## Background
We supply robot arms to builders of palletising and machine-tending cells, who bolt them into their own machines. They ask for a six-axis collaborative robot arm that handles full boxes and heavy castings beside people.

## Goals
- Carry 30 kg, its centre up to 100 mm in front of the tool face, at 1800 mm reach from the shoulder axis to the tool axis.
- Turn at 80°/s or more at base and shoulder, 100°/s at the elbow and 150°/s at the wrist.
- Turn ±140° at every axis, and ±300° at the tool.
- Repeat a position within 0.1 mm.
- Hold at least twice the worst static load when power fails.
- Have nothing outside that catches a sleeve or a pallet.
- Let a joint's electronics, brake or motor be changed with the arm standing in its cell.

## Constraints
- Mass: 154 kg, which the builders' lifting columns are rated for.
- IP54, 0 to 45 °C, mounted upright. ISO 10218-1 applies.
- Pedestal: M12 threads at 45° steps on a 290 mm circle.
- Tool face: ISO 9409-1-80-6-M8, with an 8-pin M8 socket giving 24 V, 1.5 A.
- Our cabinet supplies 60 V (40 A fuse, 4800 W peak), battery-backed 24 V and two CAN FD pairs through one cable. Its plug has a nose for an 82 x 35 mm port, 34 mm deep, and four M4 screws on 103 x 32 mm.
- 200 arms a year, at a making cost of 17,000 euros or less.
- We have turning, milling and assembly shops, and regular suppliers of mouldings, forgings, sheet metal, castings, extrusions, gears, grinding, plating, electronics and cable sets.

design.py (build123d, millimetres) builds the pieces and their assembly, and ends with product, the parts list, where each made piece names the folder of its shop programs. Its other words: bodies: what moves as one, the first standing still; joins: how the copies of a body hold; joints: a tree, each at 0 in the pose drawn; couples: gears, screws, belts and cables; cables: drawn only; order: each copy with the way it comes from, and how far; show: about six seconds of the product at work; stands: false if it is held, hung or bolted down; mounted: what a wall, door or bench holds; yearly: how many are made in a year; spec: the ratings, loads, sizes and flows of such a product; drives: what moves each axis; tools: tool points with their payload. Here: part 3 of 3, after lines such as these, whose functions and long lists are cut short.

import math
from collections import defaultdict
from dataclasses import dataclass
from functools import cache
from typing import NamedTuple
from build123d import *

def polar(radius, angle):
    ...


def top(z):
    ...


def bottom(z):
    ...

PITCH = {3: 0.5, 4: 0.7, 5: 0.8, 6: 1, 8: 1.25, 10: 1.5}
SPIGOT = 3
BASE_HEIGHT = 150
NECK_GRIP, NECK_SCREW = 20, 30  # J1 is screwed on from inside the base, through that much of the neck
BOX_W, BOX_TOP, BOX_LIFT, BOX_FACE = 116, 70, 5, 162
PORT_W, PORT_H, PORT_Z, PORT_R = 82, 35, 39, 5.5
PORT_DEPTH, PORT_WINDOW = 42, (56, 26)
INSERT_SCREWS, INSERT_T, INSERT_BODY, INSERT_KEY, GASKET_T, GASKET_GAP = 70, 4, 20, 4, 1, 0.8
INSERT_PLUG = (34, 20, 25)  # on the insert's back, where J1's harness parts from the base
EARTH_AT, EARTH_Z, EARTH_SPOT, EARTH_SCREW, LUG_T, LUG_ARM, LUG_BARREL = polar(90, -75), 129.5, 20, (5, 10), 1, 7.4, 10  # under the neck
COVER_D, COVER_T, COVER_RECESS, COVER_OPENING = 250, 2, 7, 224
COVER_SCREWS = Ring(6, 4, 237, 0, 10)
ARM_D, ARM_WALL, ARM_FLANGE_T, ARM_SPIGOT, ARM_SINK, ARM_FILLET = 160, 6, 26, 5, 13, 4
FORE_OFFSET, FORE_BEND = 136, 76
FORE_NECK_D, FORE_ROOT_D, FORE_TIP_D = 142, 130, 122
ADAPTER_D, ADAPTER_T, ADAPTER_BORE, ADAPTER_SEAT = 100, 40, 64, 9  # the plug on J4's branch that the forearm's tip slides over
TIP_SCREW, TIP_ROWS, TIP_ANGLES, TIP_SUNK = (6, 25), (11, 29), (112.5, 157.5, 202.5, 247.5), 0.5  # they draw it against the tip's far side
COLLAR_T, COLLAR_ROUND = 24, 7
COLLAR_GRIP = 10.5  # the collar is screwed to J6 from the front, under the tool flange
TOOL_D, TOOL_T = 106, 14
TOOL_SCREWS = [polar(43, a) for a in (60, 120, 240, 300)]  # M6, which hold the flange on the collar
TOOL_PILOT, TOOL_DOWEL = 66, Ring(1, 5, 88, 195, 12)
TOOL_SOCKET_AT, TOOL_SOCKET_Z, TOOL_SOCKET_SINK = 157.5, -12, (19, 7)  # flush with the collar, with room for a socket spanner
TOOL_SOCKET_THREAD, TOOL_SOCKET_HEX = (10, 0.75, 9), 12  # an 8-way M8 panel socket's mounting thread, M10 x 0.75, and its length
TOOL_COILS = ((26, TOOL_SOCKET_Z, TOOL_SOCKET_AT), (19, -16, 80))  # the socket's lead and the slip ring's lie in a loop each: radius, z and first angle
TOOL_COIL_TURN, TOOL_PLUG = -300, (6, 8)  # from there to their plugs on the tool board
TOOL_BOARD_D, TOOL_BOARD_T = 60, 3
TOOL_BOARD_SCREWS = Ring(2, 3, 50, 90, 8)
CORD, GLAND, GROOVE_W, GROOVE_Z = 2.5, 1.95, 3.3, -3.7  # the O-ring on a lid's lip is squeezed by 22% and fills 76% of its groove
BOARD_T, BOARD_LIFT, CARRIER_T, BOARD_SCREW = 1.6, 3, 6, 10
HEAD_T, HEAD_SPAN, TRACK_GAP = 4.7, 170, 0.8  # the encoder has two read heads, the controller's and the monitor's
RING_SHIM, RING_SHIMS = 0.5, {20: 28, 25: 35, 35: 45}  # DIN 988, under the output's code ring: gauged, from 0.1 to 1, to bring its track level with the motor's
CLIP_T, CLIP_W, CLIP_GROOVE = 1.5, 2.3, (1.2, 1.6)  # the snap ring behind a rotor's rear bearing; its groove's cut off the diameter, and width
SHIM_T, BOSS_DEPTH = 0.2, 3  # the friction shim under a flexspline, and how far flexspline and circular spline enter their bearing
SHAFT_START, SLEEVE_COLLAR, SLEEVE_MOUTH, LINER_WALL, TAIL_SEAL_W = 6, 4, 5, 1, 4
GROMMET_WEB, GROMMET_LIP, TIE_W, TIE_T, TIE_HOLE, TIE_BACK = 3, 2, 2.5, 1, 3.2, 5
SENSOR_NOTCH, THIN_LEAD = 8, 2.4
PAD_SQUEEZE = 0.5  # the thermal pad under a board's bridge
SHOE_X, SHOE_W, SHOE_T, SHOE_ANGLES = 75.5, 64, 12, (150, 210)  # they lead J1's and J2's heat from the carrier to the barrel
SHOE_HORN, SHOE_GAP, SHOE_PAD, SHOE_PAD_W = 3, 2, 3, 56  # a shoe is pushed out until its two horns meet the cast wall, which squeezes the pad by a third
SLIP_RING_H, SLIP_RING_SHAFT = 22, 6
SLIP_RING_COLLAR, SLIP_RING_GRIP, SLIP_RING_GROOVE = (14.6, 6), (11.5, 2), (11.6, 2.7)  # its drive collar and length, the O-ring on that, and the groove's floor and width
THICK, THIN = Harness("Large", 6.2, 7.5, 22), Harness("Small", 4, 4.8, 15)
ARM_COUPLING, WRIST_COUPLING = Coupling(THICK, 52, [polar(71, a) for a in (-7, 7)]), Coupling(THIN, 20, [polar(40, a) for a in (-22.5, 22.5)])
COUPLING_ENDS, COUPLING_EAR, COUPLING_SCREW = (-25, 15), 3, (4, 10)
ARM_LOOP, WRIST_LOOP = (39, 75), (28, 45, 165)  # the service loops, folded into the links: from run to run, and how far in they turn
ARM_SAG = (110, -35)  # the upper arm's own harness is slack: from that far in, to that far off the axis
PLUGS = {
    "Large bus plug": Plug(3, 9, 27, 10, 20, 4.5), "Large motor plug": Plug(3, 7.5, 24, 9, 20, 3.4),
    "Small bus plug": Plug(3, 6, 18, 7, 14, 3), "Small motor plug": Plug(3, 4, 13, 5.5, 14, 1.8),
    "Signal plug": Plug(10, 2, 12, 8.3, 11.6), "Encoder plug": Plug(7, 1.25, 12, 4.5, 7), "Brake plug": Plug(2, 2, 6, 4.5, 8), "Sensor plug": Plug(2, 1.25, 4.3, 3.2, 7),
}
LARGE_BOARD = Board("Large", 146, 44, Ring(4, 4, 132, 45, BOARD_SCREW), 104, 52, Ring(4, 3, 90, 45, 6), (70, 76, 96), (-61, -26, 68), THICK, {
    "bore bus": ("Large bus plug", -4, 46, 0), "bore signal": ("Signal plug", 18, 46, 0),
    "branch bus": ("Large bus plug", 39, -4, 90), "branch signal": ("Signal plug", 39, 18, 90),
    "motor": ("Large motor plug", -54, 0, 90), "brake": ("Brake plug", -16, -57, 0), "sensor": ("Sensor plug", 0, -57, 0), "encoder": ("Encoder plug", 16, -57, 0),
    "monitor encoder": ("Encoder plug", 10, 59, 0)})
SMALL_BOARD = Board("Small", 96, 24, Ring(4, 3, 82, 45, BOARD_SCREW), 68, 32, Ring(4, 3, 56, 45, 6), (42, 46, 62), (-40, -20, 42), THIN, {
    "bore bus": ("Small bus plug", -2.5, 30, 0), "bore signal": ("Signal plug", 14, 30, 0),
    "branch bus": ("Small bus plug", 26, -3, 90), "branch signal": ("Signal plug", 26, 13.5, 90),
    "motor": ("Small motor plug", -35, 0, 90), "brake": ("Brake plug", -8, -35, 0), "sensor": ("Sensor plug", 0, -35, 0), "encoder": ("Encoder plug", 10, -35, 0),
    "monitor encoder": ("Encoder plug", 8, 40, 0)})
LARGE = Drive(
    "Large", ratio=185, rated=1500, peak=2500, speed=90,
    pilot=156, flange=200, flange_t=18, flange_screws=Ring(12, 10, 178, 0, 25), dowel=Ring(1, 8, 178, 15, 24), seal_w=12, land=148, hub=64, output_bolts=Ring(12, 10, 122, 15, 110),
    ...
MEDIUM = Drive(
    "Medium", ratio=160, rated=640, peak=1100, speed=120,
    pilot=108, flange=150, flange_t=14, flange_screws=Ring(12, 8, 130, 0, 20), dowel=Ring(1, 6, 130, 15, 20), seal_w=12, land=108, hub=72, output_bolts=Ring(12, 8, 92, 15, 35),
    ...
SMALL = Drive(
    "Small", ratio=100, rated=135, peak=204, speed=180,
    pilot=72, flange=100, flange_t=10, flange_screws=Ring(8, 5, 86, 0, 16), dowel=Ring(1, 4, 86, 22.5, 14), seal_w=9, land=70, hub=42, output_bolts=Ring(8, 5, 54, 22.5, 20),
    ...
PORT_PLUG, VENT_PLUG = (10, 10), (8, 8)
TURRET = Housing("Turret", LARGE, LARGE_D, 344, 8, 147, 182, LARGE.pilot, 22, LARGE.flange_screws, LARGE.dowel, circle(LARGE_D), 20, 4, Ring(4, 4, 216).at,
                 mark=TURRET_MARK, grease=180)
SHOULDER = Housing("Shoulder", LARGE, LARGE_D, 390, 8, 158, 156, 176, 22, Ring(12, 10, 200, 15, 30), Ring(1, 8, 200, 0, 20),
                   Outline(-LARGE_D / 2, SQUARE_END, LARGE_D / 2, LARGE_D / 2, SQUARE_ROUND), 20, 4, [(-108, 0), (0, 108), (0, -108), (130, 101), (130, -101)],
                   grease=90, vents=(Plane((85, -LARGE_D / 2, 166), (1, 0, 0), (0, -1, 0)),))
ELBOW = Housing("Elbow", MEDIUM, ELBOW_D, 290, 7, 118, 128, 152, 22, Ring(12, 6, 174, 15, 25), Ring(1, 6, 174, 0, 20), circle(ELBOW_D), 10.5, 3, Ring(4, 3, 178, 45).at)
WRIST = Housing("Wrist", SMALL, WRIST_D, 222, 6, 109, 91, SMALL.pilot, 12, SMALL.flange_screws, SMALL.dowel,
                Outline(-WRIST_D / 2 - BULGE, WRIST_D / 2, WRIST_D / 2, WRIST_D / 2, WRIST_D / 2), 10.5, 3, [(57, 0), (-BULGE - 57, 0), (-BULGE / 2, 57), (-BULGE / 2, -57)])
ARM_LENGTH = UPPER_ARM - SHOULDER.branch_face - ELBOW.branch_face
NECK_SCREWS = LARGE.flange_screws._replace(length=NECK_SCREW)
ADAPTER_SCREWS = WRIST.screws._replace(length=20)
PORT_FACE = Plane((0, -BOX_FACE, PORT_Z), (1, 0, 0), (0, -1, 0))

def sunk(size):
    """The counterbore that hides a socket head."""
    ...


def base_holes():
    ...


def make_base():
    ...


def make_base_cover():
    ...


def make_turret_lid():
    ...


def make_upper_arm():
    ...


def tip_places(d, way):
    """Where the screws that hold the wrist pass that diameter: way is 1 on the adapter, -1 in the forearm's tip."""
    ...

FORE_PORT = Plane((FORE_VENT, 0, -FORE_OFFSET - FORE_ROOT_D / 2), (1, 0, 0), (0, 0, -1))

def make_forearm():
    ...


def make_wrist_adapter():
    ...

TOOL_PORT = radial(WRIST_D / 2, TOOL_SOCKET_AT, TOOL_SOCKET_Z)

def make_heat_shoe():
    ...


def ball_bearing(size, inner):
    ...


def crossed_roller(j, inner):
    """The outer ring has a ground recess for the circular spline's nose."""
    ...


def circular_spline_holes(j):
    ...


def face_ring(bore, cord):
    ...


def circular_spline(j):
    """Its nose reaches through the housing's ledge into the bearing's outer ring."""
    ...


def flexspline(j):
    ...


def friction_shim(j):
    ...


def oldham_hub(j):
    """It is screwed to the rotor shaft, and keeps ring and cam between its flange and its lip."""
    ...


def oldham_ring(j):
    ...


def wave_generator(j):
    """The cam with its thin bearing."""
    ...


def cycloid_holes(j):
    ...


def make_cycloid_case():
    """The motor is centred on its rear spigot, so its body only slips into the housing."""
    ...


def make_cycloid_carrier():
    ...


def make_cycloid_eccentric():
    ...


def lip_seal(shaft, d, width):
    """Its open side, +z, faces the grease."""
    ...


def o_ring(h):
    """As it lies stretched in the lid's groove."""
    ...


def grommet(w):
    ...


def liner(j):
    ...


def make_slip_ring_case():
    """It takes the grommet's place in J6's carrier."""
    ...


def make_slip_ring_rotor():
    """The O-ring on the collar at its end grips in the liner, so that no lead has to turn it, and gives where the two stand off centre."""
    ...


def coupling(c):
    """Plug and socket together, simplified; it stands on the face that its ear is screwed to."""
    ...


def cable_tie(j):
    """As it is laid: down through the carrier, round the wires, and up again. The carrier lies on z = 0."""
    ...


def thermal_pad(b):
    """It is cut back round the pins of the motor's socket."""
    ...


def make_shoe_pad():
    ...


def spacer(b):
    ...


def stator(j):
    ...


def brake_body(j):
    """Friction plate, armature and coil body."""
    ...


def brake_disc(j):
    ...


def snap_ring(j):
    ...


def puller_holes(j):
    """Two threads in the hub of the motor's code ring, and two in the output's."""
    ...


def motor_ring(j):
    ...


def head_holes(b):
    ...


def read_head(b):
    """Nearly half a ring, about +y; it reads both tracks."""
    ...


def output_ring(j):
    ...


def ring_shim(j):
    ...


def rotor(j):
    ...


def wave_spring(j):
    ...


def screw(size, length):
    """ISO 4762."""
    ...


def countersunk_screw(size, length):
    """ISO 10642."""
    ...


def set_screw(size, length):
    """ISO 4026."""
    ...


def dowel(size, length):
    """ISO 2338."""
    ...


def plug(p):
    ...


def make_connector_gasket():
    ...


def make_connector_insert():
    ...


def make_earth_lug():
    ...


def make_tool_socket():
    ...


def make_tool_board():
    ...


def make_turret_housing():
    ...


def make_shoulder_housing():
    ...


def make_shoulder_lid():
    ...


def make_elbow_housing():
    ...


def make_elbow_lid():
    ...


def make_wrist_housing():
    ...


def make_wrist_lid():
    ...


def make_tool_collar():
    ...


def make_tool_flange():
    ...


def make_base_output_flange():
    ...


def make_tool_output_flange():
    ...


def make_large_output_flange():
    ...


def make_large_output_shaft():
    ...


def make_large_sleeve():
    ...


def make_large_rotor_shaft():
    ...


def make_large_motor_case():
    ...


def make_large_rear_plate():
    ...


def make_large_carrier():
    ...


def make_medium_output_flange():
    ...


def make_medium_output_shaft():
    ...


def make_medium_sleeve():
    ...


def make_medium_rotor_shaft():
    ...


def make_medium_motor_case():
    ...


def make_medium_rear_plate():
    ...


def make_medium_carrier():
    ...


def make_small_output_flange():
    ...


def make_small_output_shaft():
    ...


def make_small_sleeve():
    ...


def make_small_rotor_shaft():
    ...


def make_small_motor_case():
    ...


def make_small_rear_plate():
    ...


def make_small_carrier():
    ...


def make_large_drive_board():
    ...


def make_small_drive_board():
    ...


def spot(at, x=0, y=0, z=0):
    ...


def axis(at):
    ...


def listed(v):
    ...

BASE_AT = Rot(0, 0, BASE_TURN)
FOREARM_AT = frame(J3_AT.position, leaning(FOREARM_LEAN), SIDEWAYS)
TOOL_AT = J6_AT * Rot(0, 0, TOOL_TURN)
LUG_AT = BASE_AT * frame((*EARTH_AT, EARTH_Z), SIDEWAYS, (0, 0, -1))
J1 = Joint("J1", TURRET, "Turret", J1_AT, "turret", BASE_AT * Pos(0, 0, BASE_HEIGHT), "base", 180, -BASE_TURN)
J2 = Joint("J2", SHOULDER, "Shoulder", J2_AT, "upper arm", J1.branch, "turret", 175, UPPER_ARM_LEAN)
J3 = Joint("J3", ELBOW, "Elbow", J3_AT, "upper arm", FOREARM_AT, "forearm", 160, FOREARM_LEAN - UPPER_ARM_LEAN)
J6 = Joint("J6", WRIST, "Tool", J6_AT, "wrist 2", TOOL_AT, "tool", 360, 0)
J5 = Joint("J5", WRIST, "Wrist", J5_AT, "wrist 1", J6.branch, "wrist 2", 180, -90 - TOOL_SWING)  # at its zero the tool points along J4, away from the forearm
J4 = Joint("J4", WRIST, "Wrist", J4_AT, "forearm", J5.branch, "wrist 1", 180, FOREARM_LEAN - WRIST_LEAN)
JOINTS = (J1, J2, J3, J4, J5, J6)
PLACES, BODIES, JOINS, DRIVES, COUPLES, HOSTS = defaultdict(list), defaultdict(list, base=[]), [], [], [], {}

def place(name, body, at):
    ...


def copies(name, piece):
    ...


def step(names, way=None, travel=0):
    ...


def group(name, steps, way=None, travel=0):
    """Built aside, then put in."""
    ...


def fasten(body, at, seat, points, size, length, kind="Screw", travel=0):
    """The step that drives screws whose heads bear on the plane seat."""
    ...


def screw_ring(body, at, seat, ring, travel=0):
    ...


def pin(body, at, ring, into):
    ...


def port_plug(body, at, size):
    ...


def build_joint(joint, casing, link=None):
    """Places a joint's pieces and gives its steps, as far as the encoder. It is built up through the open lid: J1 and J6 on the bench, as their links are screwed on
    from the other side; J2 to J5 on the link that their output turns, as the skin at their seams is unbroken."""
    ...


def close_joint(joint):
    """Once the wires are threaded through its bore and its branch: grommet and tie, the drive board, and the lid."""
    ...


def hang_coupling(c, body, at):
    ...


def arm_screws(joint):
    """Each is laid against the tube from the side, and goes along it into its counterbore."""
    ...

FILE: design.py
def build_wrist(casing):
    """From the tool end to the adapter on J4's branch."""
    collar, flange, back, deck = place("Tool collar", "tool", TOOL_AT), place("Tool flange", "tool", TOOL_AT), axis(TOOL_AT), SPIGOT - COLLAR_T
    socket = TOOL_AT * Location(TOOL_PORT.offset(-TOOL_SOCKET_SINK[1]))
    plate = [step(flange), pin("tool", TOOL_AT * Pos(0, 0, -COLLAR_T), TOOL_DOWEL, flange), step(place("Tool board", "tool", TOOL_AT * Pos(0, 0, deck)), back, 10),
             screw_ring("tool", TOOL_AT, top(deck + TOOL_BOARD_T), TOOL_BOARD_SCREWS)]
    nose = [step(collar), step(place("Tool socket", "tool", socket), axis(socket), 20), pin("tool", TOOL_AT, SMALL.dowel, collar)]
    return [*build_joint(J6, casing["J6"]), *build_joint(J5, casing["J5"], casing["J6"]), *build_joint(J4, casing["J4"], casing["J5"]),
            pin("forearm", J4.branch, WRIST.dowel, casing["J4"]), step(place("Wrist adapter", "forearm", J4.branch), axis(J4.branch), 20),
            screw_ring("forearm", J4.branch, top(ADAPTER_SEAT), ADAPTER_SCREWS, 2 * ADAPTER_T), *hang_coupling(WRIST_COUPLING, "forearm", J4.branch * Pos(0, 0, ADAPTER_T)),
            *close_joint(J6), *close_joint(J5), *close_joint(J4), *group("tool collar", nose, -back, 30), screw_ring("tool", TOOL_AT, bottom(-COLLAR_GRIP), SMALL.flange_screws, 2 * COLLAR_T),
            *group("tool plate", plate, -back, 30), fasten("tool", TOOL_AT, bottom(sunk(6)[1] - COLLAR_T - TOOL_T), TOOL_SCREWS, 6, 20)]


def build_arm():
    """Shoulder (J1 and J2), upper arm, elbow with forearm, and wrist are each wired, closed and run in by themselves. Each is held a hand's length off the next,
    plugged in on its service loop, and joined as the loop is folded into the link."""
    base, casing = place("Base", "base", BASE_AT), {joint.name: place(f"{joint.look} housing", joint.body, joint.at) for joint in JOINTS}
    floor, up, along = BASE_AT * Location(PORT_FACE.offset(-PORT_DEPTH)), Vector(0, 0, 1), axis(J2.branch)
    port = floor * Pos(0, 0, GASKET_GAP)
    shoulder = [*build_joint(J1, casing["J1"]), *build_joint(J2, casing["J2"], casing["J1"]), *close_joint(J1), *close_joint(J2)]
    foot = [step(base), pin("base", J1.out, LARGE.dowel, base), *group("shoulder", shoulder, up, 40), screw_ring("base", J1.out, bottom(-NECK_GRIP), NECK_SCREWS, BASE_HEIGHT),
            step(place("Connector gasket", "base", floor), axis(port), 80), step(place("Connector insert", "base", port), axis(port), 100),
            fasten("base", port, top(INSERT_T), base_holes()["insert"][0].at, 4, 10, travel=60),
            step(place("Earth lug", "base", LUG_AT), -up, BASE_HEIGHT), fasten("base", LUG_AT, top(LUG_T), [(0, 0)], *EARTH_SCREW, travel=BASE_HEIGHT),
            step(place("Base cover", "base", BASE_AT * Pos(0, 0, COVER_RECESS - COVER_T)), -up, 20), screw_ring("base", BASE_AT, bottom(COVER_RECESS - COVER_T), COVER_SCREWS)]
    order = group("foot", foot)

    upper = [step(place("Upper arm", "upper arm", J2.branch)), *(s for joint in (J2, J3) for s in hang_coupling(ARM_COUPLING, "upper arm", joint.branch * Location(bottom(-ARM_SPIGOT))))]
    order += [pin("upper arm", J2.branch, SHOULDER.dowel, casing["J2"]), *group("upper arm", upper, along, 40), *arm_screws(J2)]

    forearm, tip = place("Forearm", "forearm", FOREARM_AT), [J4.branch * Location(at) for at in tip_places(FORE_TIP_D - 2 * TIP_SUNK, 1)]
    fore = [step(forearm), port_plug("forearm", FOREARM_AT * Location(FORE_PORT), VENT_PLUG), *build_joint(J3, casing["J3"], forearm), *close_joint(J3),
            pin("upper arm", J3.branch, ELBOW.dowel, casing["J3"])]
    return [*order, *group("forearm", fore, along, 40), *arm_screws(J3), *group("wrist", build_wrist(casing), -axis(J4.branch), 2 * ADAPTER_T),
            *(fasten("forearm", at, Plane.XY, [(0, 0)], *TIP_SCREW, "Countersunk") for at in tip)]


ORDER = build_arm()


# ---- Cables; none is shown
def lead(d, colour, points):
    """A cable through (body, point), its corners bent at three diameters."""
    through, radius = [], 3.05 * d
    for k, (body, p) in enumerate(points):
        come = (p - points[k - 1][1]).normalized() if k else (points[1][1] - p).normalized()
        go = (points[k + 1][1] - p).normalized() if k + 1 < len(points) else come
        back = radius * math.tan(math.radians(come.get_angle(go)) / 2) if (come - go).length > 0.3 else 0
        if back:
            middle = p + (go - come).normalized() * (math.hypot(radius, back) - radius)
            stations = [(p - come * back, come), (middle, (come + go).normalized()), (p + go * back, go)]
        else:
            stations = [(p, (come + go).normalized())]
        through += [[body, listed(q), listed(way)] for q, way in stations if not through or (q - Vector(through[-1][1])).length > 0.5]
    return {"d": d, "finish": f"{colour} rubber", "through": through}


def from_plug(joint, use, pin_no, d, x, y, over=0):
    """Up out of a plug and over to x, y, where the cable turns down, not below the height over."""
    j = joint.housing.drive
    kind, px, py, angle = j.board.sockets[use]
    dx, dy = polar(pin_no * PLUGS[kind].pitch, angle)
    z = j.z_board + BOARD_T + PLUGS[kind].height
    crest = max(z, over) + 3.05 * d + 1
    return [(joint.body, spot(joint.at, *p)) for p in ((px + dx, py + dy, z), (px + dx, py + dy, crest), (x, y, crest))]


def through_bore(joint, wire, row):
    """From the board through the grommet and down the liner, in which the bundle twists, to the output's face; there its wires come in their order along row."""
    j, across = joint.housing.drive, spot(joint.at, 1) - joint.at.position
    d, _, (x, y) = j.harness.wires[wire]
    twist = math.degrees(math.atan2(across.cross(row).dot(axis(joint.at)), across.dot(row)))
    run = [(joint.body if k < 2 else joint.other, spot(joint.at * Rot(0, 0, twist * k / 3), x, y, j.z_track * (1 - k / 3))) for k in range(4)]
    return [*from_plug(joint, "bore " + wire[0], wire[1], d, x, y), (joint.body, spot(joint.at, x, y, j.z_board)), *run, (joint.other, spot(joint.at * Rot(0, 0, twist), x, y, -6))]


def through_branch(joint, wire, above=0):
    """From the board through the tie and down beside the motor, to the corner where it turns into the branch, that far above its axis; the corner is its slack."""
    h, j = joint.housing, joint.housing.drive
    d, offset, _ = j.board.branch.wires[wire]
    return [*from_plug(joint, "branch " + wire[0], wire[1], d, j.way, offset), (joint.body, spot(joint.at, j.way, offset, h.branch_z + above))]

def at_coupling(joint, c, wire, out, below=0):
    """Where a wire meets the coupling in a joint's branch, that far out from its face, or passes so far below it."""
    h = joint.housing
    return joint.body, spot(joint.at, h.branch_face + out, c.harness.wires[wire][1], h.branch_z + c.offset - below)


def arm_loop(joint, wire):
    """From the board into the upper arm and back to the coupling: the flanges can stand 250 apart with it plugged in."""
    (drop, depth), end = ARM_LOOP, -ARM_SPIGOT - COUPLING_ENDS[1]
    turns = ((0, 2), (depth, 2), (depth, 1), (end - drop / 2, 1), (end - drop / 2, 0), (end, 0))
    return [*through_branch(joint, wire, ARM_COUPLING.offset - drop + 5), *(at_coupling(joint, ARM_COUPLING, wire, out, k * drop) for out, k in turns)]


def wrist_loop(wire):
    """To and fro in the forearm: the wrist can be drawn 250 out of it."""
    drop, near, far = WRIST_LOOP
    return [at_coupling(J4, WRIST_COUPLING, wire, ADAPTER_T + COUPLING_ENDS[1] + out, k * drop) for out, k in ((far + near, 2), (near, 2), (near, 1), (far, 1), (far, 0), (0, 0))]


def tool_loop(radius, z, angle):
    """Round the room in the collar, to its plug on the tool board: the tool flange can be lifted 100 off."""
    turns = [polar(radius - 1, angle), *(polar(radius + 1, angle + a) for a in range(-45, TOOL_COIL_TURN + 20, -30)), polar(radius, angle + TOOL_COIL_TURN)]
    return [("tool", spot(TOOL_AT, *p, z)) for p in turns]


def row_of(at):
    return spot(at, y=1) - at.position


def harness():
    inlet, (x, y), z0, (straight, sag) = PORT_DEPTH + INSERT_BODY - GASKET_GAP - BOX_FACE, EARTH_AT, COUPLING_ENDS[0], ARM_SAG
    cables = [lead(4, "yellow", [("base", p) for p in (spot(LUG_AT, LUG_ARM, 0, LUG_BARREL), spot(BASE_AT, x, y + LUG_ARM, PORT_Z), spot(BASE_AT, x, inlet, PORT_Z))])]
    for wire, colour in zip(THICK.wires, ("red", "blue", "yellow", "black")):
        (thick, wide, _), (thin, narrow, _), arm, wrist = THICK.wires[wire], THIN.wires[wire], ARM_COUPLING, WRIST_COUPLING
        heavy = [[*through_bore(J1, wire, spot(BASE_AT, 1)), *[("base", spot(BASE_AT, wide, y, PORT_Z)) for y in (0, inlet + INSERT_PLUG[2])]],
                 [*through_bore(J2, wire, row_of(J1.at)), *through_branch(J1, wire)[::-1]],
                 arm_loop(J2, wire), arm_loop(J3, wire),
                 [*(at_coupling(J2, arm, wire, out) for out in (-ARM_SPIGOT - z0, straight)), ("upper arm", spot(J2.branch, sag + wide, 0, ARM_LENGTH / 2)),
                  *(at_coupling(J3, arm, wire, out) for out in (straight, -ARM_SPIGOT - z0))]]
        light = [[*through_bore(J3, wire, row_of(J4.at)), *[("forearm", spot(FOREARM_AT, x, 0, z) + row_of(J4.at) * narrow) for x, z in ((0, -90), (46, -FORE_OFFSET))],
                  *wrist_loop(wire)],
                 [*through_branch(J4, wire, wrist.offset), at_coupling(J4, wrist, wire, ADAPTER_T + z0)],
                 *([*through_bore(a, wire, row_of(b.at)), *through_branch(b, wire)[::-1]] for a, b in ((J4, J5), (J5, J6)))]
        cables += [lead(d, colour, points) for d, runs in ((thick, heavy), (thin, light)) for points in runs]
    crown, (outer, inner) = SMALL.z_deck + SLIP_RING_H, TOOL_COILS
    cables += [lead(d, colour, [*from_plug(J6, use, 0, d, x, 0, crown), (J6.body, spot(J6.at, x, 0, crown))])
               for use, d, colour, x in (("bore signal", THIN.signal, "black", 2), ("bore bus", THIN_LEAD, "blue", -3))]
    cables += [lead(THIN_LEAD, "black", [*(("tool", spot(TOOL_AT, z=z)) for z in (SMALL.z_support - SLIP_RING_COLLAR[1], inner[1])), *tool_loop(*inner)]),
               lead(3.5, "grey", [("tool", spot(TOOL_AT * Location(TOOL_PORT), z=-TOOL_SOCKET_SINK[1] - TOOL_SOCKET_THREAD[2])), *tool_loop(*outer)])]
    for joint in JOINTS:
        j = joint.housing.drive
        coils = j.z_leads + j.coil / 2
        for phase, colour in ((-1, "brown"), (0, "black"), (1, "grey")):
            y = phase * PLUGS[j.board.sockets["motor"][0]].pitch
            start = -math.sqrt((j.stator / 2 - 2) ** 2 - y * y)
            cables.append(lead(j.lead, colour, [*from_plug(joint, "motor", phase, j.lead, -j.lead_way, y), *[(joint.body, spot(joint.at, x, y, coils)) for x in (-j.lead_way, start)]]))
        for use, colour, d, z in (("brake", "orange", j.brake, j.z_brake + j.brake_t - 5), ("sensor", "white", j.stator - 4, coils),
                                  *((use, "green", j.board.head_d, j.z_carrier - HEAD_T / 2) for use in ("encoder", "monitor encoder"))):
            _, x, y, _ = j.board.sockets[use]
            angle, way = math.degrees(math.atan2(y, x)), j.carrier / 2 + THIN_LEAD
            cables.append(lead(THIN_LEAD, colour, [*from_plug(joint, use, 0, THIN_LEAD, *polar(way, angle)), *[(joint.body, spot(joint.at, *polar(r, angle), z)) for r in (way, d / 2)]]))
    return cables


# ---- Parts list
GREY, WHITE = "#8e9092 paint", "#ededeb paint"
CAST, WROUGHT, SHEET = "aluminium A356", "aluminium 6061-T6", "aluminium 5052-H32"


def made(name, material, finish, folder=None):
    return {name: {"folder": (folder or name).lower().replace(" ", "_"), "material": material, "finish": finish}}


def bought(name, what, finish, grams, material="steel", threads=()):
    return {name: {"bought": what, "finish": finish, "material": material, "grams": grams, **({"threads": list(threads)} if threads else {})}}


def thread(size, start, end, male=False, pitch=0):
    return {"male": male, "d": size, "pitch": pitch or PITCH[size], "from": listed(start), "to": listed(end)}


def threads(holes):
    return [thread(h.d, h.face.from_local_coords((x, y, 0)), h.face.from_local_coords((x, y, -h.depth))) for h in holes for x, y in h.at]


def joint_pieces(j, motor, brake, bearings, grams):
    n, pieces, motor = j.name, {}, motor + ", with a 10k thermistor in its winding"
    for name, material, finish in (("output flange", "steel C45", "nickel"), ("output shaft", "steel C45", "steel"), ("sleeve", "acetal (POM)", "white plastic"),
                                   ("rotor shaft", "alloy steel 42CrMo4", "steel"), ("motor case", WROUGHT, "aluminium"), ("rear plate", WROUGHT, "aluminium"), ("carrier", WROUGHT, "aluminium")):
        pieces |= made(f"{n} {name}", material, finish)
    for end, number, size, weight in zip(("front", "rear", "tail"), bearings, (j.front_bearing, j.rear_bearing, j.tail_bearing), grams["bearings"]):
        for ring, share in (("outer", 0.55), ("inner", 0.45)):
            pieces |= bought(f"{n} {end} bearing {ring}", "ball bearing %s-2RS%s, %d x %d x %d" % (number, " C3" * (end != "tail"), *size), "steel", round(weight * share))
    pieces |= bought(f"{n} stator", motor, "copper", grams["motor"][0]) | bought(f"{n} rotor", motor, "dark grey paint", grams["motor"][1])
    pieces |= bought(f"{n} brake", brake, "zinc steel", grams["brake"][0]) | bought(f"{n} brake disc", brake, "brown plastic", grams["brake"][1])
    pieces |= bought(f"{n} output seal", f"lip seal FKM {j.flange} x {j.bore} x {j.seal_w}", "brown rubber", grams["seals"][0], "rubber FKM")
    pieces |= bought(f"{n} shaft seal", "lip seal FKM %d x %d x %d" % (*j.front_bearing[:2], j.shaft_seal_w), "brown rubber", grams["seals"][1], "rubber FKM")
    pieces |= bought(f"{n} tail seal", f"lip seal FKM {j.journal} x {j.tail_seal} x {TAIL_SEAL_W}", "brown rubber", round(j.tail_seal / 15), "rubber FKM")
    fitted, free, newtons = j.preload
    pieces |= bought(f"{n} wave spring", f"wave spring for a {j.front_bearing[1]} bearing seat, free height {free}, {newtons} N at {fitted}", "blackened steel", round(newtons / 40), "spring steel")
    pieces |= bought(f"{n} snap ring", f"snap ring SW {j.rear_bearing[0]} for a shaft, {CLIP_T} thick", "blackened steel", round(0.085 * j.clip, 1), "spring steel")
    pieces[f"{n} snap ring"]["flexible"] = True
    pieces |= bought(f"{n} motor ring", f"magnetic code ring, 19 bit, {j.ring_seat} x {j.board.tracks[2]}", "black plastic", grams["rings"][0], threads=threads(puller_holes(j)[:1]))
    pieces |= bought(f"{n} output ring", f"magnetic code ring, 19 bit, {j.tail_bearing[0]} x {j.board.tracks[0]}", "black plastic", grams["rings"][1], threads=threads(puller_holes(j)[1:]))
    seat = j.tail_bearing[0]
    pieces |= bought(f"{n} ring shim", f"shim ring DIN 988 {seat} x {RING_SHIMS[seat]}, {RING_SHIM} thick or as gauged, in steps of 0.1", "steel", round(seat / 15, 1))
    length = j.z_tip - SHAFT_START
    pieces |= bought(f"{n} liner", f"polyamide tube {j.tube_bore} x {LINER_WALL}, cut to {length:.0f}", "white plastic", round(0.0034 * j.tube_bore * length), "PA6")
    pieces |= bought(f"{n} cable tie", f"cable tie, {TIE_W} wide", "black plastic", 0.3, "PA6")
    for bore in j.gear_rings:
        pieces |= bought(f"O-ring {bore}x{j.cord:g}", f"O-ring NBR {bore} x {j.cord:g}", "black rubber", round(0.003 * bore * j.cord ** 2, 1), "rubber NBR")
    return pieces


def strain_wave_pieces(j, size, grams):
    n, gear = j.name, f"strain wave reducer set, size {size}, {j.ratio}:1, hollow, with Oldham coupling, greased for life"
    bearing = f"sealed crossed roller bearing {j.hub} x {j.bore} x {j.z_ledge - j.z_out} with mounting holes, its two pilots matched to its gear set"
    pieces = bought(f"{n} circular spline", gear, "blackened steel", grams[0], threads=threads(circular_spline_holes(j)))
    for name, what, weight in zip(("flexspline", "wave generator", "Oldham ring", "Oldham hub", "crossed roller outer", "crossed roller inner"), [gear] * 4 + [bearing] * 2, grams[1:]):
        pieces |= bought(f"{n} {name}", what, "steel", weight)
    return pieces | bought(f"{n} friction shim", f"diamond-coated friction shim for a size {size} flexspline, {SHIM_T} thick, friction 0.4", "nickel", round(j.hub ** 2 / 1300, 1))


def parts_list():
    pieces = made("Base", CAST, WHITE) | made("Base cover", SHEET, "aluminium") | made("Upper arm", CAST, WHITE) | made("Forearm", CAST, WHITE)
    for h, bore in ((TURRET, 190), (SHOULDER, 230), (ELBOW, 162), (WRIST, 122)):
        pieces |= made(f"{h.name} housing", CAST, GREY) | made(f"{h.name} lid", CAST if h is TURRET else WROUGHT, GREY)
        pieces |= bought(f"{h.name} O-ring", f"O-ring NBR {bore} x {CORD}", "black rubber", round(0.019 * bore, 1), "rubber NBR")
    pieces |= made("Tool housing", CAST, WHITE, "Wrist housing") | made("Tool lid", WROUGHT, WHITE, "Wrist lid")
    pieces |= made("Wrist adapter", WROUGHT, "aluminium") | made("Heat shoe", SHEET, "aluminium")
    pieces |= made("Base output flange", "steel C45", "nickel") | made("Tool output flange", "steel C45", "nickel")
    pieces |= made("Tool collar", WROUGHT, "chrome") | made("Tool flange", "stainless steel 303", "stainless steel")
    pieces |= joint_pieces(LARGE, "frameless servo motor 142 x 45, 60 V 2800 W, 9.6 N m", "spring-applied brake 16 N m, 24 V 20 W", (6813, 6811, 6707),
                           {"bearings": (125, 83, 15), "motor": (3700, 900), "brake": (2100, 220), "seals": (130, 35), "rings": (130, 80)})
    pieces |= joint_pieces(MEDIUM, "frameless servo motor 115 x 40, 60 V 1800 W, 5.3 N m", "spring-applied brake 8 N m, 24 V 15 W", (6810, 6809, 6705),
                           {"bearings": (52, 40, 7), "motor": (2080, 490), "brake": (1100, 130), "seals": (85, 18), "rings": (140, 90)})
    pieces |= joint_pieces(SMALL, "frameless servo motor 76 x 24, 60 V 550 W, 1.8 N m", "spring-applied brake 3 N m, 24 V 10 W", (6808, 6807, 6704),
                           {"bearings": (33, 29, 6), "motor": (500, 190), "brake": (320, 55), "seals": (25, 9), "rings": (60, 28)})
    pieces |= strain_wave_pieces(MEDIUM, 45, (2480, 370, 490, 30, 130, 2050, 820)) | strain_wave_pieces(SMALL, 25, (720, 80, 100, 25, 80, 685, 305))
    cycloid = f"hollow cycloidal reducer, size 220 long, {LARGE.ratio}:1, {LARGE.rated} N m, with angular-contact bearings"
    pieces |= bought("Cycloid case", cycloid, "blackened steel", 8800, threads=threads(cycloid_holes(LARGE))) | bought("Cycloid carrier", cycloid, "steel", 8800) | bought("Cycloid eccentric", cycloid, "steel", 2250)
    pieces |= bought("Shoe pad", f"self-adhesive thermal gap pad, 6 W/mK, {SHOE_PAD_W} x {SHOE_T} x {SHOE_PAD}", "grey rubber", 7, "silicone")
    for b, head, pad in ((LARGE_BOARD, 30, 22), (SMALL_BOARD, 13, 8)):
        pieces |= made(f"{b.name} drive board", "FR4", "green")
        pieces |= bought(f"{b.name} grommet", f"split grommet for a {b.branch.grommet} hole, four wires to {b.branch.bus}", "black rubber", round(b.branch.grommet / 7), "rubber NBR")
        pieces |= bought(f"{b.name} read head", f"two-track magnetic encoder read head {b.head_d}, 2 x 19 bit, with a turn counter that counts and keeps without power, 3.3 V 0.3 W",
                         "green plastic", head, "FR4", threads(head_holes(b)))
        pieces |= bought(f"{b.name} thermal pad", f"self-adhesive thermal gap pad, 6 W/mK, {BOARD_LIFT + PAD_SQUEEZE} thick, cut to shape", "grey rubber", pad, "silicone")
        pieces |= bought(f"{b.name} spacer", f"solder-on spacer for a {b.posts.size} screw, {BOARD_LIFT} high", "zinc steel", round(b.posts.size ** 2 / 19, 1))
    for name, what, finish, grams in (("Large bus plug", "three-pole board socket with plug, 60 A, 100 A peak", "yellow", 20), ("Large motor plug", "three-pole board socket with plug, 45 A, 90 A peak", "yellow", 12),
                                      ("Small bus plug", "three-pole board socket with plug, 40 A, 80 A peak", "yellow", 8), ("Small motor plug", "three-pole board socket with plug, 15 A, 30 A peak", "yellow", 4),
                                      ("Signal plug", "latching socket with plug, JST PUD, 10 way, 3 A a way", "white", 1.5), ("Encoder plug", "keyed socket with plug, 7 way, pitch 1.25", "white", 1),
                                      ("Brake plug", "latching socket with plug, 2 way, pitch 2", "white", 1), ("Sensor plug", "keyed socket with plug, 2 way, pitch 1.25", "white", 0.3)):
        pieces |= bought(name, what, f"{finish} plastic", grams, "PA6")
    for w, amps, grams in ((THICK, 60, 45), (THIN, 40, 25)):
        pieces |= bought(f"{w.name} coupling", f"keyed, latching plug and socket with strain reliefs and a fixing ear, 3 x {amps} A and 10 x 3 A", "black plastic", grams, "PA6")
    slip_ring = f"capsule slip ring {THIN.grommet} x {SLIP_RING_H + GROMMET_WEB} with grooved drive collar, 8 ways, 24 V 2 A, for CAN"
    pieces |= bought("Slip ring case", slip_ring, "black plastic", 8, "PC") | bought("Slip ring rotor", slip_ring, "black plastic", 4, "PC")
    pieces |= bought("Slip ring O-ring", "O-ring NBR %g x %g" % SLIP_RING_GRIP, "black rubber", 0.2, "rubber NBR")
    pieces |= bought("Connector insert", "keyed rectangular connector insert with a latching plug on its back, IP65, 2 x 100 A, earth and 8 signal contacts", "black plastic", 135, "PC")
    pieces |= bought("Connector gasket", f"flat gasket NBR for the connector insert, {GASKET_T} thick", "black rubber", 1.5, "rubber NBR")
    pieces |= bought("Earth lug", f"ring terminal, bent, for a {EARTH_SCREW[0]} stud and 4 mm2", "steel", 2, "copper")
    size, pitch, length = TOOL_SOCKET_THREAD
    pieces |= bought("Tool socket", f"M8 panel socket, 8 way, 24 V 1.5 A, IP67, with its seal and an M{size} x {pitch} mounting thread", "nickel", 10, "brass",
                     [thread(size, (0, 0, 0), (0, 0, -length), True, pitch)])
    pieces |= bought("Tool board", "tool I/O module, CAN, with a 120 ohm terminator for each of two pairs, 24 V 1 W, fused in both leads", "green plastic", 20, "FR4")
    standards = {"Screw": "ISO4762", "Plug": "ISO4026", "Countersunk": "ISO10642"}
    for name in PLACES:
        kind, _, size = name.partition(" ")
        if kind in standards:  # class 12.9; threads are set with locking compound and the faces between links with flange sealant, which aren't drawn
            pieces[name] = {"bought": f"{standards[kind]} {size}", "finish": "blackened steel"}
        elif kind == "Dowel":
            pieces[name] = {"bought": f"ISO2338 {size}"}
    return pieces


def hinges():
    """The ranges are the controller's, which also keeps the links off each other; there are no hard stops."""
    joints = []
    for joint in JOINTS:
        on, moves = (joint.other, joint.body) if joint in (J1, J2) else (joint.body, joint.other)
        line = {"type": "hinge", "at": listed(joint.at.position), "axis": listed(axis(joint.at))}
        joints.append({"name": joint.name, "on": on, "moves": moves, **line, "range": [round(end * joint.travel - joint.angle, 1) for end in (-1, 1)]})
        joints.append({"name": joint.name + " rotor", "on": joint.body, "moves": joint.name + " rotor", **line})
    return joints


if __name__ == "__main__":
    assembly = Compound(children=[
        *copies("Base", make_base()),  # Base
        *copies("Base cover", make_base_cover()),  # Base cover
        *copies("Upper arm", make_upper_arm()),  # Upper arm
        *copies("Forearm", make_forearm()),  # Forearm
        *copies("Turret lid", make_turret_lid()),  # Turret lid
        *copies("Turret housing", make_turret_housing()),  # Turret housing
        *copies("Shoulder housing", make_shoulder_housing()),  # Shoulder housing
        *copies("Shoulder lid", make_shoulder_lid()),  # Shoulder lid
        *copies("Elbow housing", make_elbow_housing()),  # Elbow housing
        *copies("Elbow lid", make_elbow_lid()),  # Elbow lid
        *copies("Wrist housing", make_wrist_housing()),  # Wrist housing
        *copies("Wrist lid", make_wrist_lid()),  # Wrist lid
        *copies("Wrist adapter", make_wrist_adapter()),  # Wrist adapter
        *copies("Heat shoe", make_heat_shoe()),  # Heat shoe
        *copies("Tool collar", make_tool_collar()),  # Tool collar
        *copies("Tool flange", make_tool_flange()),  # Tool flange
        *copies("Base output flange", make_base_output_flange()),  # Base output flange
        *copies("Tool output flange", make_tool_output_flange()),  # Tool output flange
        *copies("Large output flange", make_large_output_flange()),  # Large output flange
        *copies("Large output shaft", make_large_output_shaft()),  # Large output shaft
        *copies("Large sleeve", make_large_sleeve()),  # Large sleeve
        *copies("Large rotor shaft", make_large_rotor_shaft()),  # Large rotor shaft
        *copies("Large motor case", make_large_motor_case()),  # Large motor case
        *copies("Large rear plate", make_large_rear_plate()),  # Large rear plate
        *copies("Medium output flange", make_medium_output_flange()),  # Medium output flange
        *copies("Medium output shaft", make_medium_output_shaft()),  # Medium output shaft
        *copies("Medium sleeve", make_medium_sleeve()),  # Medium sleeve
        *copies("Medium rotor shaft", make_medium_rotor_shaft()),  # Medium rotor shaft
        *copies("Medium motor case", make_medium_motor_case()),  # Medium motor case
        *copies("Medium rear plate", make_medium_rear_plate()),  # Medium rear plate
        *copies("Small output flange", make_small_output_flange()),  # Small output flange
        *copies("Small output shaft", make_small_output_shaft()),  # Small output shaft
        *copies("Small sleeve", make_small_sleeve()),  # Small sleeve
        *copies("Small rotor shaft", make_small_rotor_shaft()),  # Small rotor shaft
        *copies("Small motor case", make_small_motor_case()),  # Small motor case
        *copies("Small rear plate", make_small_rear_plate()),  # Small rear plate
        *copies("Large carrier", make_large_carrier()),  # Large carrier
        *copies("Large drive board", make_large_drive_board()),  # Large drive board
        *copies("Medium carrier", make_medium_carrier()),  # Medium carrier
        *copies("Small carrier", make_small_carrier()),  # Small carrier
        *copies("Small drive board", make_small_drive_board()),  # Small drive board
        *copies("Connector insert", make_connector_insert()),  # Connector insert
        *copies("Earth lug", make_earth_lug()),  # Earth lug
        *copies("Connector gasket", make_connector_gasket()),  # Connector gasket
        *copies("Shoe pad", make_shoe_pad()),  # Shoe pad
        *copies("Slip ring case", make_slip_ring_case()),  # Slip ring case
        *copies("Slip ring rotor", make_slip_ring_rotor()),  # Slip ring rotor
        *copies("Slip ring O-ring", face_ring(*SLIP_RING_GRIP)),  # Slip ring O-ring
        *copies("Tool socket", make_tool_socket()),  # Tool socket
        *copies("Tool board", make_tool_board()),  # Tool board
        *copies("Cycloid case", make_cycloid_case()),  # Cycloid case
        *copies("Cycloid carrier", make_cycloid_carrier()),  # Cycloid carrier
        *copies("Cycloid eccentric", make_cycloid_eccentric()),  # Cycloid eccentric
        *copies("Tool housing", make_wrist_housing()),  # Tool housing
        *copies("Tool lid", make_wrist_lid()),  # Tool lid
        *copies("Large output seal", lip_seal(LARGE.flange, LARGE.bore, LARGE.seal_w)),  # Large output seal
        *copies("Large shaft seal", lip_seal(*LARGE.front_bearing[:2], LARGE.shaft_seal_w)),  # Large shaft seal
        *copies("Large front bearing outer", ball_bearing(LARGE.front_bearing, False)),  # Large front bearing outer
        *copies("Large front bearing inner", ball_bearing(LARGE.front_bearing, True)),  # Large front bearing inner
        *copies("Large rear bearing outer", ball_bearing(LARGE.rear_bearing, False)),  # Large rear bearing outer
        *copies("Large rear bearing inner", ball_bearing(LARGE.rear_bearing, True)),  # Large rear bearing inner
        *copies("Large wave spring", wave_spring(LARGE)),  # Large wave spring
        *copies("Large stator", stator(LARGE)),  # Large stator
        *copies("Large rotor", rotor(LARGE)),  # Large rotor
        *copies("Large tail seal", lip_seal(LARGE.journal, LARGE.tail_seal, TAIL_SEAL_W)),  # Large tail seal
        *copies("Large brake", brake_body(LARGE)),  # Large brake
        *copies("Large brake disc", brake_disc(LARGE)),  # Large brake disc
        *copies("Large motor ring", motor_ring(LARGE)),  # Large motor ring
        *copies("Large output ring", output_ring(LARGE)),  # Large output ring
        *copies("Large ring shim", ring_shim(LARGE)),  # Large ring shim
        *copies("Large snap ring", snap_ring(LARGE)),  # Large snap ring
        *copies("Large tail bearing outer", ball_bearing(LARGE.tail_bearing, False)),  # Large tail bearing outer
        *copies("Large tail bearing inner", ball_bearing(LARGE.tail_bearing, True)),  # Large tail bearing inner
        *copies("Large liner", liner(LARGE)),  # Large liner
        *copies("Large cable tie", cable_tie(LARGE)),  # Large cable tie
        *copies("Medium crossed roller outer", crossed_roller(MEDIUM, False)),  # Medium crossed roller outer
        *copies("Medium crossed roller inner", crossed_roller(MEDIUM, True)),  # Medium crossed roller inner
        *copies("Medium circular spline", circular_spline(MEDIUM)),  # Medium circular spline
        *copies("Medium flexspline", flexspline(MEDIUM)),  # Medium flexspline
        *copies("Medium wave generator", wave_generator(MEDIUM)),  # Medium wave generator
        *copies("Medium Oldham ring", oldham_ring(MEDIUM)),  # Medium Oldham ring
        *copies("Medium Oldham hub", oldham_hub(MEDIUM)),  # Medium Oldham hub
        *copies("Medium output seal", lip_seal(MEDIUM.flange, MEDIUM.bore, MEDIUM.seal_w)),  # Medium output seal
        *copies("Medium shaft seal", lip_seal(*MEDIUM.front_bearing[:2], MEDIUM.shaft_seal_w)),  # Medium shaft seal
        *copies("Medium front bearing outer", ball_bearing(MEDIUM.front_bearing, False)),  # Medium front bearing outer
        *copies("Medium front bearing inner", ball_bearing(MEDIUM.front_bearing, True)),  # Medium front bearing inner
        *copies("Medium rear bearing outer", ball_bearing(MEDIUM.rear_bearing, False)),  # Medium rear bearing outer
        *copies("Medium rear bearing inner", ball_bearing(MEDIUM.rear_bearing, True)),  # Medium rear bearing inner
        *copies("Medium wave spring", wave_spring(MEDIUM)),  # Medium wave spring
        *copies("Medium stator", stator(MEDIUM)),  # Medium stator
        *copies("Medium rotor", rotor(MEDIUM)),  # Medium rotor
        *copies("Medium tail seal", lip_seal(MEDIUM.journal, MEDIUM.tail_seal, TAIL_SEAL_W)),  # Medium tail seal
        *copies("Medium brake", brake_body(MEDIUM)),  # Medium brake
        *copies("Medium brake disc", brake_disc(MEDIUM)),  # Medium brake disc
        *copies("Medium motor ring", motor_ring(MEDIUM)),  # Medium motor ring
        *copies("Medium output ring", output_ring(MEDIUM)),  # Medium output ring
        *copies("Medium ring shim", ring_shim(MEDIUM)),  # Medium ring shim
        *copies("Medium snap ring", snap_ring(MEDIUM)),  # Medium snap ring
        *copies("Medium tail bearing outer", ball_bearing(MEDIUM.tail_bearing, False)),  # Medium tail bearing outer
        *copies("Medium tail bearing inner", ball_bearing(MEDIUM.tail_bearing, True)),  # Medium tail bearing inner
        *copies("Medium liner", liner(MEDIUM)),  # Medium liner
        *copies("Medium cable tie", cable_tie(MEDIUM)),  # Medium cable tie
        *copies("Medium friction shim", friction_shim(MEDIUM)),  # Medium friction shim
        *copies("Small crossed roller outer", crossed_roller(SMALL, False)),  # Small crossed roller outer
        *copies("Small crossed roller inner", crossed_roller(SMALL, True)),  # Small crossed roller inner
        *copies("Small circular spline", circular_spline(SMALL)),  # Small circular spline
        *copies("Small flexspline", flexspline(SMALL)),  # Small flexspline
        *copies("Small wave generator", wave_generator(SMALL)),  # Small wave generator
        *copies("Small Oldham ring", oldham_ring(SMALL)),  # Small Oldham ring
        *copies("Small Oldham hub", oldham_hub(SMALL)),  # Small Oldham hub
        *copies("Small output seal", lip_seal(SMALL.flange, SMALL.bore, SMALL.seal_w)),  # Small output seal
        *copies("Small shaft seal", lip_seal(*SMALL.front_bearing[:2], SMALL.shaft_seal_w)),  # Small shaft seal
        *copies("Small front bearing outer", ball_bearing(SMALL.front_bearing, False)),  # Small front bearing outer
        *copies("Small front bearing inner", ball_bearing(SMALL.front_bearing, True)),  # Small front bearing inner
        *copies("Small rear bearing outer", ball_bearing(SMALL.rear_bearing, False)),  # Small rear bearing outer
        *copies("Small rear bearing inner", ball_bearing(SMALL.rear_bearing, True)),  # Small rear bearing inner
        *copies("Small wave spring", wave_spring(SMALL)),  # Small wave spring
        *copies("Small stator", stator(SMALL)),  # Small stator
        *copies("Small rotor", rotor(SMALL)),  # Small rotor
        *copies("Small tail seal", lip_seal(SMALL.journal, SMALL.tail_seal, TAIL_SEAL_W)),  # Small tail seal
        *copies("Small brake", brake_body(SMALL)),  # Small brake
        *copies("Small brake disc", brake_disc(SMALL)),  # Small brake disc
        *copies("Small motor ring", motor_ring(SMALL)),  # Small motor ring
        *copies("Small output ring", output_ring(SMALL)),  # Small output ring
        *copies("Small ring shim", ring_shim(SMALL)),  # Small ring shim
        *copies("Small snap ring", snap_ring(SMALL)),  # Small snap ring
        *copies("Small tail bearing outer", ball_bearing(SMALL.tail_bearing, False)),  # Small tail bearing outer
        *copies("Small tail bearing inner", ball_bearing(SMALL.tail_bearing, True)),  # Small tail bearing inner
        *copies("Small liner", liner(SMALL)),  # Small liner
        *copies("Small cable tie", cable_tie(SMALL)),  # Small cable tie
        *copies("Small friction shim", friction_shim(SMALL)),  # Small friction shim
        *copies("Large read head", read_head(LARGE_BOARD)),  # Large read head
        *copies("Large grommet", grommet(THICK)),  # Large grommet
        *copies("Large thermal pad", thermal_pad(LARGE_BOARD)),  # Large thermal pad
        *copies("Large spacer", spacer(LARGE_BOARD)),  # Large spacer
        *copies("Large coupling", coupling(ARM_COUPLING)),  # Large coupling
        *copies("Small read head", read_head(SMALL_BOARD)),  # Small read head
        *copies("Small grommet", grommet(THIN)),  # Small grommet
        *copies("Small thermal pad", thermal_pad(SMALL_BOARD)),  # Small thermal pad
        *copies("Small spacer", spacer(SMALL_BOARD)),  # Small spacer
        *copies("Small coupling", coupling(WRIST_COUPLING)),  # Small coupling
        *copies("Turret O-ring", o_ring(TURRET)),  # Turret O-ring
        *copies("Shoulder O-ring", o_ring(SHOULDER)),  # Shoulder O-ring
        *copies("Elbow O-ring", o_ring(ELBOW)),  # Elbow O-ring
        *copies("Wrist O-ring", o_ring(WRIST)),  # Wrist O-ring
        *copies("O-ring 87x1", face_ring(87, 1)),  # O-ring 87x1
        *copies("O-ring 140x1.5", face_ring(140, 1.5)),  # O-ring 140x1.5
        *copies("O-ring 162x1.5", face_ring(162, 1.5)),  # O-ring 162x1.5
        *copies("O-ring 189x1.5", face_ring(189, 1.5)),  # O-ring 189x1.5
        *copies("Brake plug", plug(PLUGS["Brake plug"])),  # Brake plug
        *copies("Sensor plug", plug(PLUGS["Sensor plug"])),  # Sensor plug
        *copies("Countersunk M6x25", countersunk_screw(6, 25)),  # Countersunk M6x25
        *copies("Dowel 3x12", dowel(3, 12)),  # Dowel 3x12
        *copies("Dowel 4x14", dowel(4, 14)),  # Dowel 4x14
        *copies("Dowel 5x12", dowel(5, 12)),  # Dowel 5x12
        *copies("Dowel 6x20", dowel(6, 20)),  # Dowel 6x20
        *copies("Dowel 8x20", dowel(8, 20)),  # Dowel 8x20
        *copies("Dowel 8x24", dowel(8, 24)),  # Dowel 8x24
        *copies("Encoder plug", plug(PLUGS["Encoder plug"])),  # Encoder plug
        *copies("Large bus plug", plug(PLUGS["Large bus plug"])),  # Large bus plug
        *copies("Large motor plug", plug(PLUGS["Large motor plug"])),  # Large motor plug
        *copies("Plug M6x6", set_screw(6, 6)),  # Plug M6x6
        *copies("Plug M8x8", set_screw(8, 8)),  # Plug M8x8
        *copies("Plug M10x10", set_screw(10, 10)),  # Plug M10x10
        *copies("Screw M3x6", screw(3, 6)),  # Screw M3x6
        *copies("Screw M3x8", screw(3, 8)),  # Screw M3x8
        *copies("Screw M3x10", screw(3, 10)),  # Screw M3x10
        *copies("Screw M3x16", screw(3, 16)),  # Screw M3x16
        *copies("Screw M3x18", screw(3, 18)),  # Screw M3x18
        *copies("Screw M3x25", screw(3, 25)),  # Screw M3x25
        *copies("Screw M4x10", screw(4, 10)),  # Screw M4x10
        *copies("Screw M4x16", screw(4, 16)),  # Screw M4x16
        *copies("Screw M4x20", screw(4, 20)),  # Screw M4x20
        *copies("Screw M4x35", screw(4, 35)),  # Screw M4x35
        *copies("Screw M4x40", screw(4, 40)),  # Screw M4x40
        *copies("Screw M5x10", screw(5, 10)),  # Screw M5x10
        *copies("Screw M5x16", screw(5, 16)),  # Screw M5x16
        *copies("Screw M5x20", screw(5, 20)),  # Screw M5x20
        *copies("Screw M5x45", screw(5, 45)),  # Screw M5x45
        *copies("Screw M6x20", screw(6, 20)),  # Screw M6x20
        *copies("Screw M6x25", screw(6, 25)),  # Screw M6x25
        *copies("Screw M6x60", screw(6, 60)),  # Screw M6x60
        *copies("Screw M8x20", screw(8, 20)),  # Screw M8x20
        *copies("Screw M8x25", screw(8, 25)),  # Screw M8x25
        *copies("Screw M8x35", screw(8, 35)),  # Screw M8x35
        *copies("Screw M10x25", screw(10, 25)),  # Screw M10x25
        *copies("Screw M10x30", screw(10, 30)),  # Screw M10x30
        *copies("Screw M10x110", screw(10, 110)),  # Screw M10x110
        *copies("Signal plug", plug(PLUGS["Signal plug"])),  # Signal plug
        *copies("Small bus plug", plug(PLUGS["Small bus plug"])),  # Small bus plug
        *copies("Small motor plug", plug(PLUGS["Small motor plug"])),  # Small motor plug
    ])

product = {
    "name": "Six-axis collaborative robot arm, 30 kg, 1800 mm",
    "yearly": 200,
    "pieces": parts_list(),
    "bodies": dict(BODIES),
    "joins": JOINS,  # the pressed bearing rings and seals carry no torque, and each stops on a shoulder or flush with its face
    "joints": hinges(),
    "couples": COUPLES,
    "drives": DRIVES,
    "tools": [{"on": "Tool flange-1", "at": listed(spot(TOOL_AT, z=-COLLAR_T - TOOL_T)), "payload_kg": 30}],

    # Rails, all from the cabinet, which holds their fuses, the bus contactor and the braking resistor, through the connector insert and on from board to board:
    #   60 V bus, fused at 40 A, 80 A peak: red and blue wire, 10 mm2 as far as J3 and 4 mm2 beyond. Every plug and wire on it bears the fuse's current.
    #   24 V, fused at 3 A and backed by a battery: in the black sleeve of signal cores, with two CAN FD pairs, the two torque-off channels and the release line.
    #     The blue wire is the one return of all of these, and the contactor opens only the red. No thin core lies beside it, and each enters a board through a diode
    #     or a 60 V transceiver: if the blue wire breaks, the boards beyond it go dead and their brakes close. Each CAN pair has a suppressor to earth at each board's inlet.
    #     The brakes open one after another and are held open at half voltage (1 A in all); the tool may take 1.5 A.
    #     Each board makes 12 V for its gates from the bus, and 3.3 V twice from the 24 V, so that controller, monitor and encoders stay alive while the bus is off.
    #   Earth: the yellow wire, as thick as the bus's, from the insert to a screw of its own in the base, and to each board, whose screws bond its joint.
    # Motors: three leads each from the motor plug of their joint's board (J1, J2 45 A, 75 A peak; J3 36 A, 62 A peak; wrist 12 A, 18 A peak).
    #   The white lead brings the winding's thermistor to that board, which has another at its bridge.
    # Brakes: the orange lead, switched on that board at both ends and clamped at 48 V, so that they close fast. Encoders: two green leads, each with a 3.3 V and an SPI bus of its own.
    # Speed and force are watched twice. Beside each controller stands a monitor with its own supply, clock, read head, current amplifiers and CAN pair.
    #   Each works out speed from both tracks, and torque from the currents and from the twist between the tracks; the cabinet's two channels compare their reports.
    #   The monitor can open the first torque-off channel and the controller the second.
    # Stop button: in the cabinet. It has the motors stop the arm and the brakes close, then opens both torque-off channels and the contactor (stop category 1).
    #   One channel cuts each board's gate supply and the other shuts its gate drivers down; either lets the brake close, and neither chip can close one.
    # Release without drive power: a hold-to-run button at the cabinet feeds the release line, and the one axis that is chosen on the pendant lets go.
    # Tool board: 24 V, both CAN pairs and earth through J6's slip ring, and its return from J6's bore bus socket, whose plug has only that contact. The grey lead goes on to the tool socket.
    #   It listens on the controllers' pair, and ends that and the monitors' with 120 ohm each; the cabinet has their other two terminators.
    # The harness is of loose, fine-stranded torsion cores with no jacket, which slide on each other and on the bores' liners. They are threaded before their contacts
    #   are clipped into the plugs, and laid straight with each joint at zero; they are drawn in this pose
    "cables": harness(),
    "order": ORDER,
    "show": [
        {"move": {"J1": 50, "J2": -55, "J3": 5, "J4": 35, "J5": 0, "J6": 0}, "seconds": 1.4},
        {"move": {"J2": -75, "J3": -20, "J4": -5, "J6": 90}, "seconds": 1},
        {"move": {"J1": -40, "J2": -40, "J3": 20, "J4": 40, "J5": 70, "J6": -90}, "seconds": 1.4},
        {"move": {"J1": -135, "J2": -75, "J3": -20, "J4": -5, "J5": 0, "J6": -270}, "seconds": 1.4},
        {"move": {"J1": 0, "J2": 0, "J3": 0, "J4": 0, "J5": 0, "J6": 0}, "seconds": 1.8}],
    "stands": False,
    "mounted": ["Base-1"],
    "spec": {"grams": 154000, "volts": 60, "watts": 4800, "ip": 54, "mates": [["Tool flange-1", "PCD 80"], ["Base-1", "PCD 290"]]},
}
